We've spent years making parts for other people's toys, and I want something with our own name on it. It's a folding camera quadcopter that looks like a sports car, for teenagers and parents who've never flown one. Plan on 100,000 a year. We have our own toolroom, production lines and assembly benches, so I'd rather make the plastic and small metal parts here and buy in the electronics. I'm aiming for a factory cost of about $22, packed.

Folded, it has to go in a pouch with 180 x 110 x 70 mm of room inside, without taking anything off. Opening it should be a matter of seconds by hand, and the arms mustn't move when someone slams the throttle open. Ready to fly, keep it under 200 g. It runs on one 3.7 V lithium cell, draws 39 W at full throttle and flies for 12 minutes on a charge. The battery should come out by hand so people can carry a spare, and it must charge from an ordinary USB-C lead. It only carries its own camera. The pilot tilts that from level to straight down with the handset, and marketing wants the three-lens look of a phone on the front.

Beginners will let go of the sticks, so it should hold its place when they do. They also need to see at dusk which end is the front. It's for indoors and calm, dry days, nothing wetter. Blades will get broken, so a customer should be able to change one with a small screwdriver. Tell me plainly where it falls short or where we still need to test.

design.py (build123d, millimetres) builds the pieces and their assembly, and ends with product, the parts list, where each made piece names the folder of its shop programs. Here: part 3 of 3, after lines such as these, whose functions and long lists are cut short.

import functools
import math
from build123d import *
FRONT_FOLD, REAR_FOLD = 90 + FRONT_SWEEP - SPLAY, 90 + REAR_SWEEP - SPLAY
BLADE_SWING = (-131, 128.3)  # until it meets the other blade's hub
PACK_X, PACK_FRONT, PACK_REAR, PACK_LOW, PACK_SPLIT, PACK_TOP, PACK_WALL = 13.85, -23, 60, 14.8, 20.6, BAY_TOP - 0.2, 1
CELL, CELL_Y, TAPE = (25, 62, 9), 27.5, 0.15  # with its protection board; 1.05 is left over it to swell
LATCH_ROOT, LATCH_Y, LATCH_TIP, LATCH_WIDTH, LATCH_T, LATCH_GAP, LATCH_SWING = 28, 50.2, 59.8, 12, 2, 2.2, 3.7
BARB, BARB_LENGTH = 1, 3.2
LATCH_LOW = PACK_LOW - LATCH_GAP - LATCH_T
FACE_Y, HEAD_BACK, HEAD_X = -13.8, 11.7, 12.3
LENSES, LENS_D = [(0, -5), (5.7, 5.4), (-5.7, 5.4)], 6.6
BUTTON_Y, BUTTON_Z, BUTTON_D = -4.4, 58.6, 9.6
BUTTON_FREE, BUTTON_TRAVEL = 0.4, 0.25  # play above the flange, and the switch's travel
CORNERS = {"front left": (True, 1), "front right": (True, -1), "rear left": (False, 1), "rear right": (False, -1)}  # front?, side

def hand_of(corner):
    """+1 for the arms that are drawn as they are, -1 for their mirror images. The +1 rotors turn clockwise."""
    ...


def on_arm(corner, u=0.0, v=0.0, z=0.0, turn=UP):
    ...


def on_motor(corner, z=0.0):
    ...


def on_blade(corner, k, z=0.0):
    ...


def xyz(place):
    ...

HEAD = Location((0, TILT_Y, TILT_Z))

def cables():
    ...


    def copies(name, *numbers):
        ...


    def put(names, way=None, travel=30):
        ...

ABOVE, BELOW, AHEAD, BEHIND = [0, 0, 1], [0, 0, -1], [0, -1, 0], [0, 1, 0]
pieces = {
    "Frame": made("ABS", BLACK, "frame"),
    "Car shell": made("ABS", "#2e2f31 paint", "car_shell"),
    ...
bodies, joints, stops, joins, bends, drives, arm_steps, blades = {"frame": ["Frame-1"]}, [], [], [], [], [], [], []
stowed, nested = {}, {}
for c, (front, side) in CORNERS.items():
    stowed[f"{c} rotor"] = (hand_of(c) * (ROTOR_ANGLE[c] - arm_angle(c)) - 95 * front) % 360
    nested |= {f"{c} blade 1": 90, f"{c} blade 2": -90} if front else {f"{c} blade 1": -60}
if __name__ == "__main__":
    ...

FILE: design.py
    for n, (c, (front, side)) in enumerate(CORNERS.items(), 1):
        arm, cover, hand = f"{c.capitalize()} arm-1", f"{c.capitalize()} cover-1", hand_of(c)
        colour, number, seat = "Green" if front else "Red", (3 - side) // 2, "Nose deck-1" if front else "Frame-1"
        lamp = [f"{colour} lens-{number}", f"{colour} lamp board-{number}"]
        fixed, turning = [f"Motor base-{n}", f"Motor stator-{n}", *copies("Motor bearing", 2 * n - 1, 2 * n)], [f"Motor bell-{n}", f"Motor magnets-{n}"]
        motor_screws = copies("Motor screw", n) if front else copies("Motor screw", 3 * n - 6, 3 * n - 5, 3 * n - 4)
        leg_screws, cover_screws = copies("Leg screw", 2 * n - 1, 2 * n) if front else [], copies("Cover screw", 2 * n - 1, 2 * n)
        bodies[f"{c} arm"] = [arm, cover, *lamp, *fixed, *motor_screws, *leg_screws, *cover_screws]
        bodies[f"{c} rotor"] = [*turning, *copies("Blade screw", 2 * n - 1, 2 * n)]
        fold, rear = FRONT_FOLD if front else REAR_FOLD, c.replace("front", "rear")
        first = {name: angle for name, angle in (stowed | nested).items() if name.startswith((c, rear))} | ({f"{rear} fold": REAR_FOLD} if front else {})
        joints.append({"name": f"{c} fold", "type": "hinge", "on": "frame", "moves": f"{c} arm", "at": xyz(on_arm(c, z=5)), "axis": [0, 0, hand], "range": [0, fold],
                       "after": first, "holds_by": [f"Detent leaf-{n}", arm]})
        joints.append({"name": f"{c} rotor", "type": "hinge", "on": f"{c} arm", "moves": f"{c} rotor", "at": xyz(on_motor(c, 4)), "axis": [0, 0, -hand]})
        stops += [{"joint": f"{c} fold", "at": at, "between": [arm, seat]} for at in (0, fold)]
        bends.append([f"Detent leaf-{n}", arm])
        joins += [[*lamp, "glue"], [f"Arm socket-{n}", "Main board-1", "solder"], [f"Arm plug-{n}", f"Arm socket-{n}", "press"]]
        # 2.73 mN m/A, and 0.4 ohm with bridge, shunt, plug and leads; 12,950 rpm unloaded. Hover takes 3.3 mN m, 1.3 A and 2.7 V at 7,500 rpm. Full throttle lifts
        # 1.9 times the weight at 3.9 V (a full cell under load, 2.4 A), 1.6 at 3.5 V and 1.4 at 3.3 V. The speed controller limits a blocked rotor to 3 A.
        drives.append({"joint": f"{c} rotor", "by": [f"Motor stator-{n}", f"Motor bell-{n}"], "rated": 0.006, "peak": 0.008, "speed": 77700})
        for k in (0, 1):
            blade = f"{'CW' if hand > 0 else 'CCW'} blade-{k + (1 if front else 3)}"
            blades.append(blade)
            bodies[f"{c} blade {k + 1}"] = [blade]
            joints.append({"name": f"{c} blade {k + 1}", "type": "hinge", "on": f"{c} rotor", "moves": f"{c} blade {k + 1}", "at": xyz(on_blade(c, k, 2)), "axis": [0, 0, hand],
                           "range": list(BLADE_SWING), "holds_by": "load"})
            stops += [{"joint": f"{c} blade {k + 1}", "at": at, "between": [blade, f"{blade[:-1]}{1 - k + (1 if front else 3)}"]} for at in BLADE_SWING]
        arm_steps += [{"group": f"{c} lamp", "steps": [put(lamp[:1]), put(lamp[1:], ABOVE, 10)]},
                      {"group": f"{c} arm", "steps": [put([arm]), put([*fixed, *turning], ABOVE, 15), put(motor_screws, BELOW, 12), put([f"@{c} lamp"], BELOW, 12),
                                                      put([cover], BELOW, 12), put([*cover_screws, *leg_screws], BELOW, 12)]}]

    bodies["camera"] = ["Camera front-1", "Camera back-1", "Camera module-1", "Servo case-1", *copies("Camera lens", 1, 2, 3), *copies("Camera screw", 1, 2, 3)]
    bodies["battery"] = ["Battery tray-1", "Battery lid-1", "Cell-1", "Charge board-1", "Battery socket-1"]
    bodies["button"] = ["Power button-1", "Switch plunger-1"]
    joints += [
        {"name": "camera tilt", "type": "hinge", "on": "frame", "moves": "camera", "at": xyz(HEAD), "axis": [1, 0, 0], "range": [0, 90]},
        {"name": "battery", "type": "slide", "on": "frame", "moves": "battery", "at": [0, CELL_Y, PACK_SPLIT], "axis": [0, 1, 0], "range": [0, 80], "comes_out": True,
         "after": {"latch": LATCH_SWING}},
        {"name": "button", "type": "slide", "on": "frame", "moves": "button", "at": [0, BUTTON_Y, BUTTON_Z], "axis": [0, 0, -1], "range": [-BUTTON_FREE, BUTTON_TRAVEL],
         "holds_by": ["Switch body-1", "Switch plunger-1"]},
    ]
    stops += [{"joint": "button", "at": -BUTTON_FREE, "between": ["Power button-1", "Car shell-1"]}, {"joint": "button", "at": BUTTON_TRAVEL, "between": ["Switch plunger-1", "Switch body-1"]},
              {"joint": "battery", "at": 0, "between": ["Battery tray-1", "Frame-1"]}]
    drives.append({"joint": "camera tilt", "by": ["Servo output-1", "Servo case-1"], "rated": 0.007, "peak": 0.015, "speed": 45})  # the speed that the controller allows
    inserts = ["Windscreen-1", "Bonnet strip-1", "Left headlight-1", "Right headlight-1", "Grille-1", "Left trim-1", "Right trim-1"]
    joins += [*([piece, "Car shell-1", "glue"] for piece in inserts), *([piece, "Camera front-1", "glue"] for piece in (*copies("Camera lens", 1, 2, 3), "Camera module-1")),
              ["Servo case-1", "Camera back-1", "glue"], ["Video module-1", "Belly cover-1", "glue"], ["Flow camera-1", "Belly cover-1", "glue"], ["Switch body-1", "Main board-1", "solder"], ["Antenna-1", "Main board-1", "solder"],
              ["Battery socket-1", "Battery tray-1", "glue"], ["Cell-1", "Battery tray-1", "glue"], ["Battery lid-1", "Battery tray-1", "weld"]]
    folded = {f"{c} fold": FRONT_FOLD if front else REAR_FOLD for c, (front, _) in CORNERS.items()}

    product = {
        "name": "Folding camera quadcopter",
        "yearly": 100000,
        "pieces": pieces,
        "bodies": bodies,
        "joins": joins,
        "joints": joints,
        "stops": stops,
        "bends": bends,
        "limbs": [{"name": "latch", "of": "Battery tray-1", "box": [[-LATCH_WIDTH / 2 - 0.5, LATCH_ROOT + 0.6, LATCH_LOW - BARB - 0.2], [LATCH_WIDTH / 2 + 0.5, LATCH_TIP + 1, LATCH_LOW + LATCH_T + 0.5]],
                   "at": [0, LATCH_ROOT + 0.6, LATCH_LOW + LATCH_T / 2], "axis": [1, 0, 0], "range": [0, LATCH_SWING]}],
        "drives": drives,
        "tools": [{"on": "Camera front-1", "at": xyz(HEAD * Pos(0, FACE_Y, LENSES[0][1])), "payload_kg": 0}],
        "balances": True,
        # Rails. Cell, 3.7 V, through its own protection, the blade plug and 20 AWG leads: 4.5 A in hover, 10 A at full throttle, 12.5 A at most.
        # The roof button latches the main transistor, and cuts everything behind it, the drives too. That switched 3.7 V rail feeds
        # - four speed controllers (six 5 A transistors, a star point and a shunt each; 3 A at most, 2.45 A rms a phase), which reach the motors
        #   by a five-way plug and three 28 AWG leads through each hollow pivot;
        # - the lamps (two 30 AWG leads in each arm's plug, a plug for the nose), the tilt servo and the video module, a plug each, 0.5 A in all.
        # It also enables the 3.3 V regulator (0.2 A) of controller, inertial sensor, barometer and radio, which has its own filtered line from the cell.
        # Both cameras hang on the video module. In flight the emergency stop is a radio command. No brakes, no encoders.
        # Out of the craft, the pack charges from 5 V at its USB-C port, 1 A, by a switching charger that reads the thermistor on the cell.
        "cables": cables(),
        "order": [
            *arm_steps,
            {"group": "servo", "steps": [put(["Servo case-1", "Servo output-1"]), put(["Tilt axle-1"], [1, 0, 0], 10), put(["Horn screw-1"], [1, 0, 0], 10)]},
            {"group": "camera", "steps": [put(["Camera front-1"]), put(copies("Camera lens", 1, 2, 3), AHEAD, 10), put(["Camera module-1"], BEHIND, 20), put(["@servo"], BEHIND, 20),
                                          put(["Camera back-1"], BEHIND, 20), put(copies("Camera screw", 1, 2, 3), BEHIND, 20)]},
            {"group": "shell", "steps": [put(["Car shell-1"]), put(["Windscreen-1"], BELOW, 50), put(["Bonnet strip-1"], BELOW, 50),
                                         {"put": ["Left headlight-1", "Right headlight-1"], "path": [[0, 3, 0], [0, 0, -40]]},
                                         put(["Grille-1", "Left trim-1", "Right trim-1"], AHEAD, 15), put(["Power button-1"], BELOW, 50)]},
            {"group": "board", "steps": [put(["Main board-1"]), put(["Switch body-1", "Switch plunger-1"], ABOVE, 10), put(["Antenna-1", *copies("Arm socket", 1, 2, 3, 4)], ABOVE, 10)]},
            # The battery plug's leads are soldered to the board on the bench, and the plug goes into the frame with the deck
            {"group": "deck", "steps": [put(["Battery deck-1"]), put(["@board"], ABOVE, 10), put(copies("Board screw", 1, 2, 3, 4), ABOVE), put(["Battery plug-1"], BELOW, 10)]},
            {"group": "belly", "steps": [put(["Belly cover-1"]), put(["Video module-1", "Flow camera-1"], ABOVE, 10)]},
            {"group": "battery", "steps": [put(["Battery tray-1"]), put(["Cell-1"], ABOVE, 15), put(["Charge board-1", "Battery socket-1"], ABOVE, 15), put(["Battery lid-1"], ABOVE, 15)]},
            put(["Frame-1"]), put(["@rear left arm"], ABOVE), put(["@rear right arm"], ABOVE), put(copies("Detent leaf", 3, 4), ABOVE),
            put(["@deck"], ABOVE), put([*copies("Deck screw", 1, 2), *copies("Rear hinge screw", 1, 2)], ABOVE),
            put(["@camera"], ABOVE), put(["Left cheek cap-1", "Right cheek cap-1"], ABOVE), put(copies("Cheek screw", 1, 2), ABOVE),
            put(["Nose deck-1"], ABOVE), put(copies("Nose screw", 1, 2, 3, 4), ABOVE),
            put(["@front left arm"], ABOVE), put(["@front right arm"], ABOVE), put(copies("Detent leaf", 1, 2), ABOVE), put(["Hinge bridge-1"], ABOVE), put(copies("Bridge screw", 1, 2), ABOVE),
            put(["Nose board-1"], ABOVE), put(copies("Nose board screw", 1, 2), ABOVE), put(copies("Arm plug", 1, 2, 3, 4), ABOVE, 10),
            put(["@belly"], BELOW), put(copies("Belly screw", 1, 2, 3), BELOW),
            # The craft is turned over for this, so that the loose button lies in the shell
            put(["@shell"], ABOVE, 55), put([*copies("Front shell screw", 1, 2), *copies("Rear shell screw", 1, 2)], BELOW, 45),
            put(blades, ABOVE), put(copies("Blade screw", *range(1, 9)), ABOVE), put(["@battery"], BEHIND, 90),
        ],
        "show": [
            {"move": {"button": BUTTON_TRAVEL}, "seconds": 0.2}, {"move": {"button": 0}, "light": True, "seconds": 0.2},
            {"move": {**{f"{c} rotor": 1440 for c in CORNERS}, "camera tilt": 90}, "seconds": 1.6, "steady": True},
            {"move": {**{name: 2160 + angle for name, angle in stowed.items()}, "camera tilt": 0}, "seconds": 1.2},
            {"move": nested, "seconds": 0.5},
            {"move": {name: angle for name, angle in folded.items() if name.startswith("rear")}, "seconds": 0.9},
            {"move": {name: angle for name, angle in folded.items() if name.startswith("front")}, "seconds": 0.9},
            {"move": {name: 0 for name in nested if name.startswith("rear")}, "seconds": 0.5},
        ],
        "spec": {"grams": 155, "size": [258, 238, 62], "volts": 3.7, "watts": 39, "run_hours": 0.2},
    }
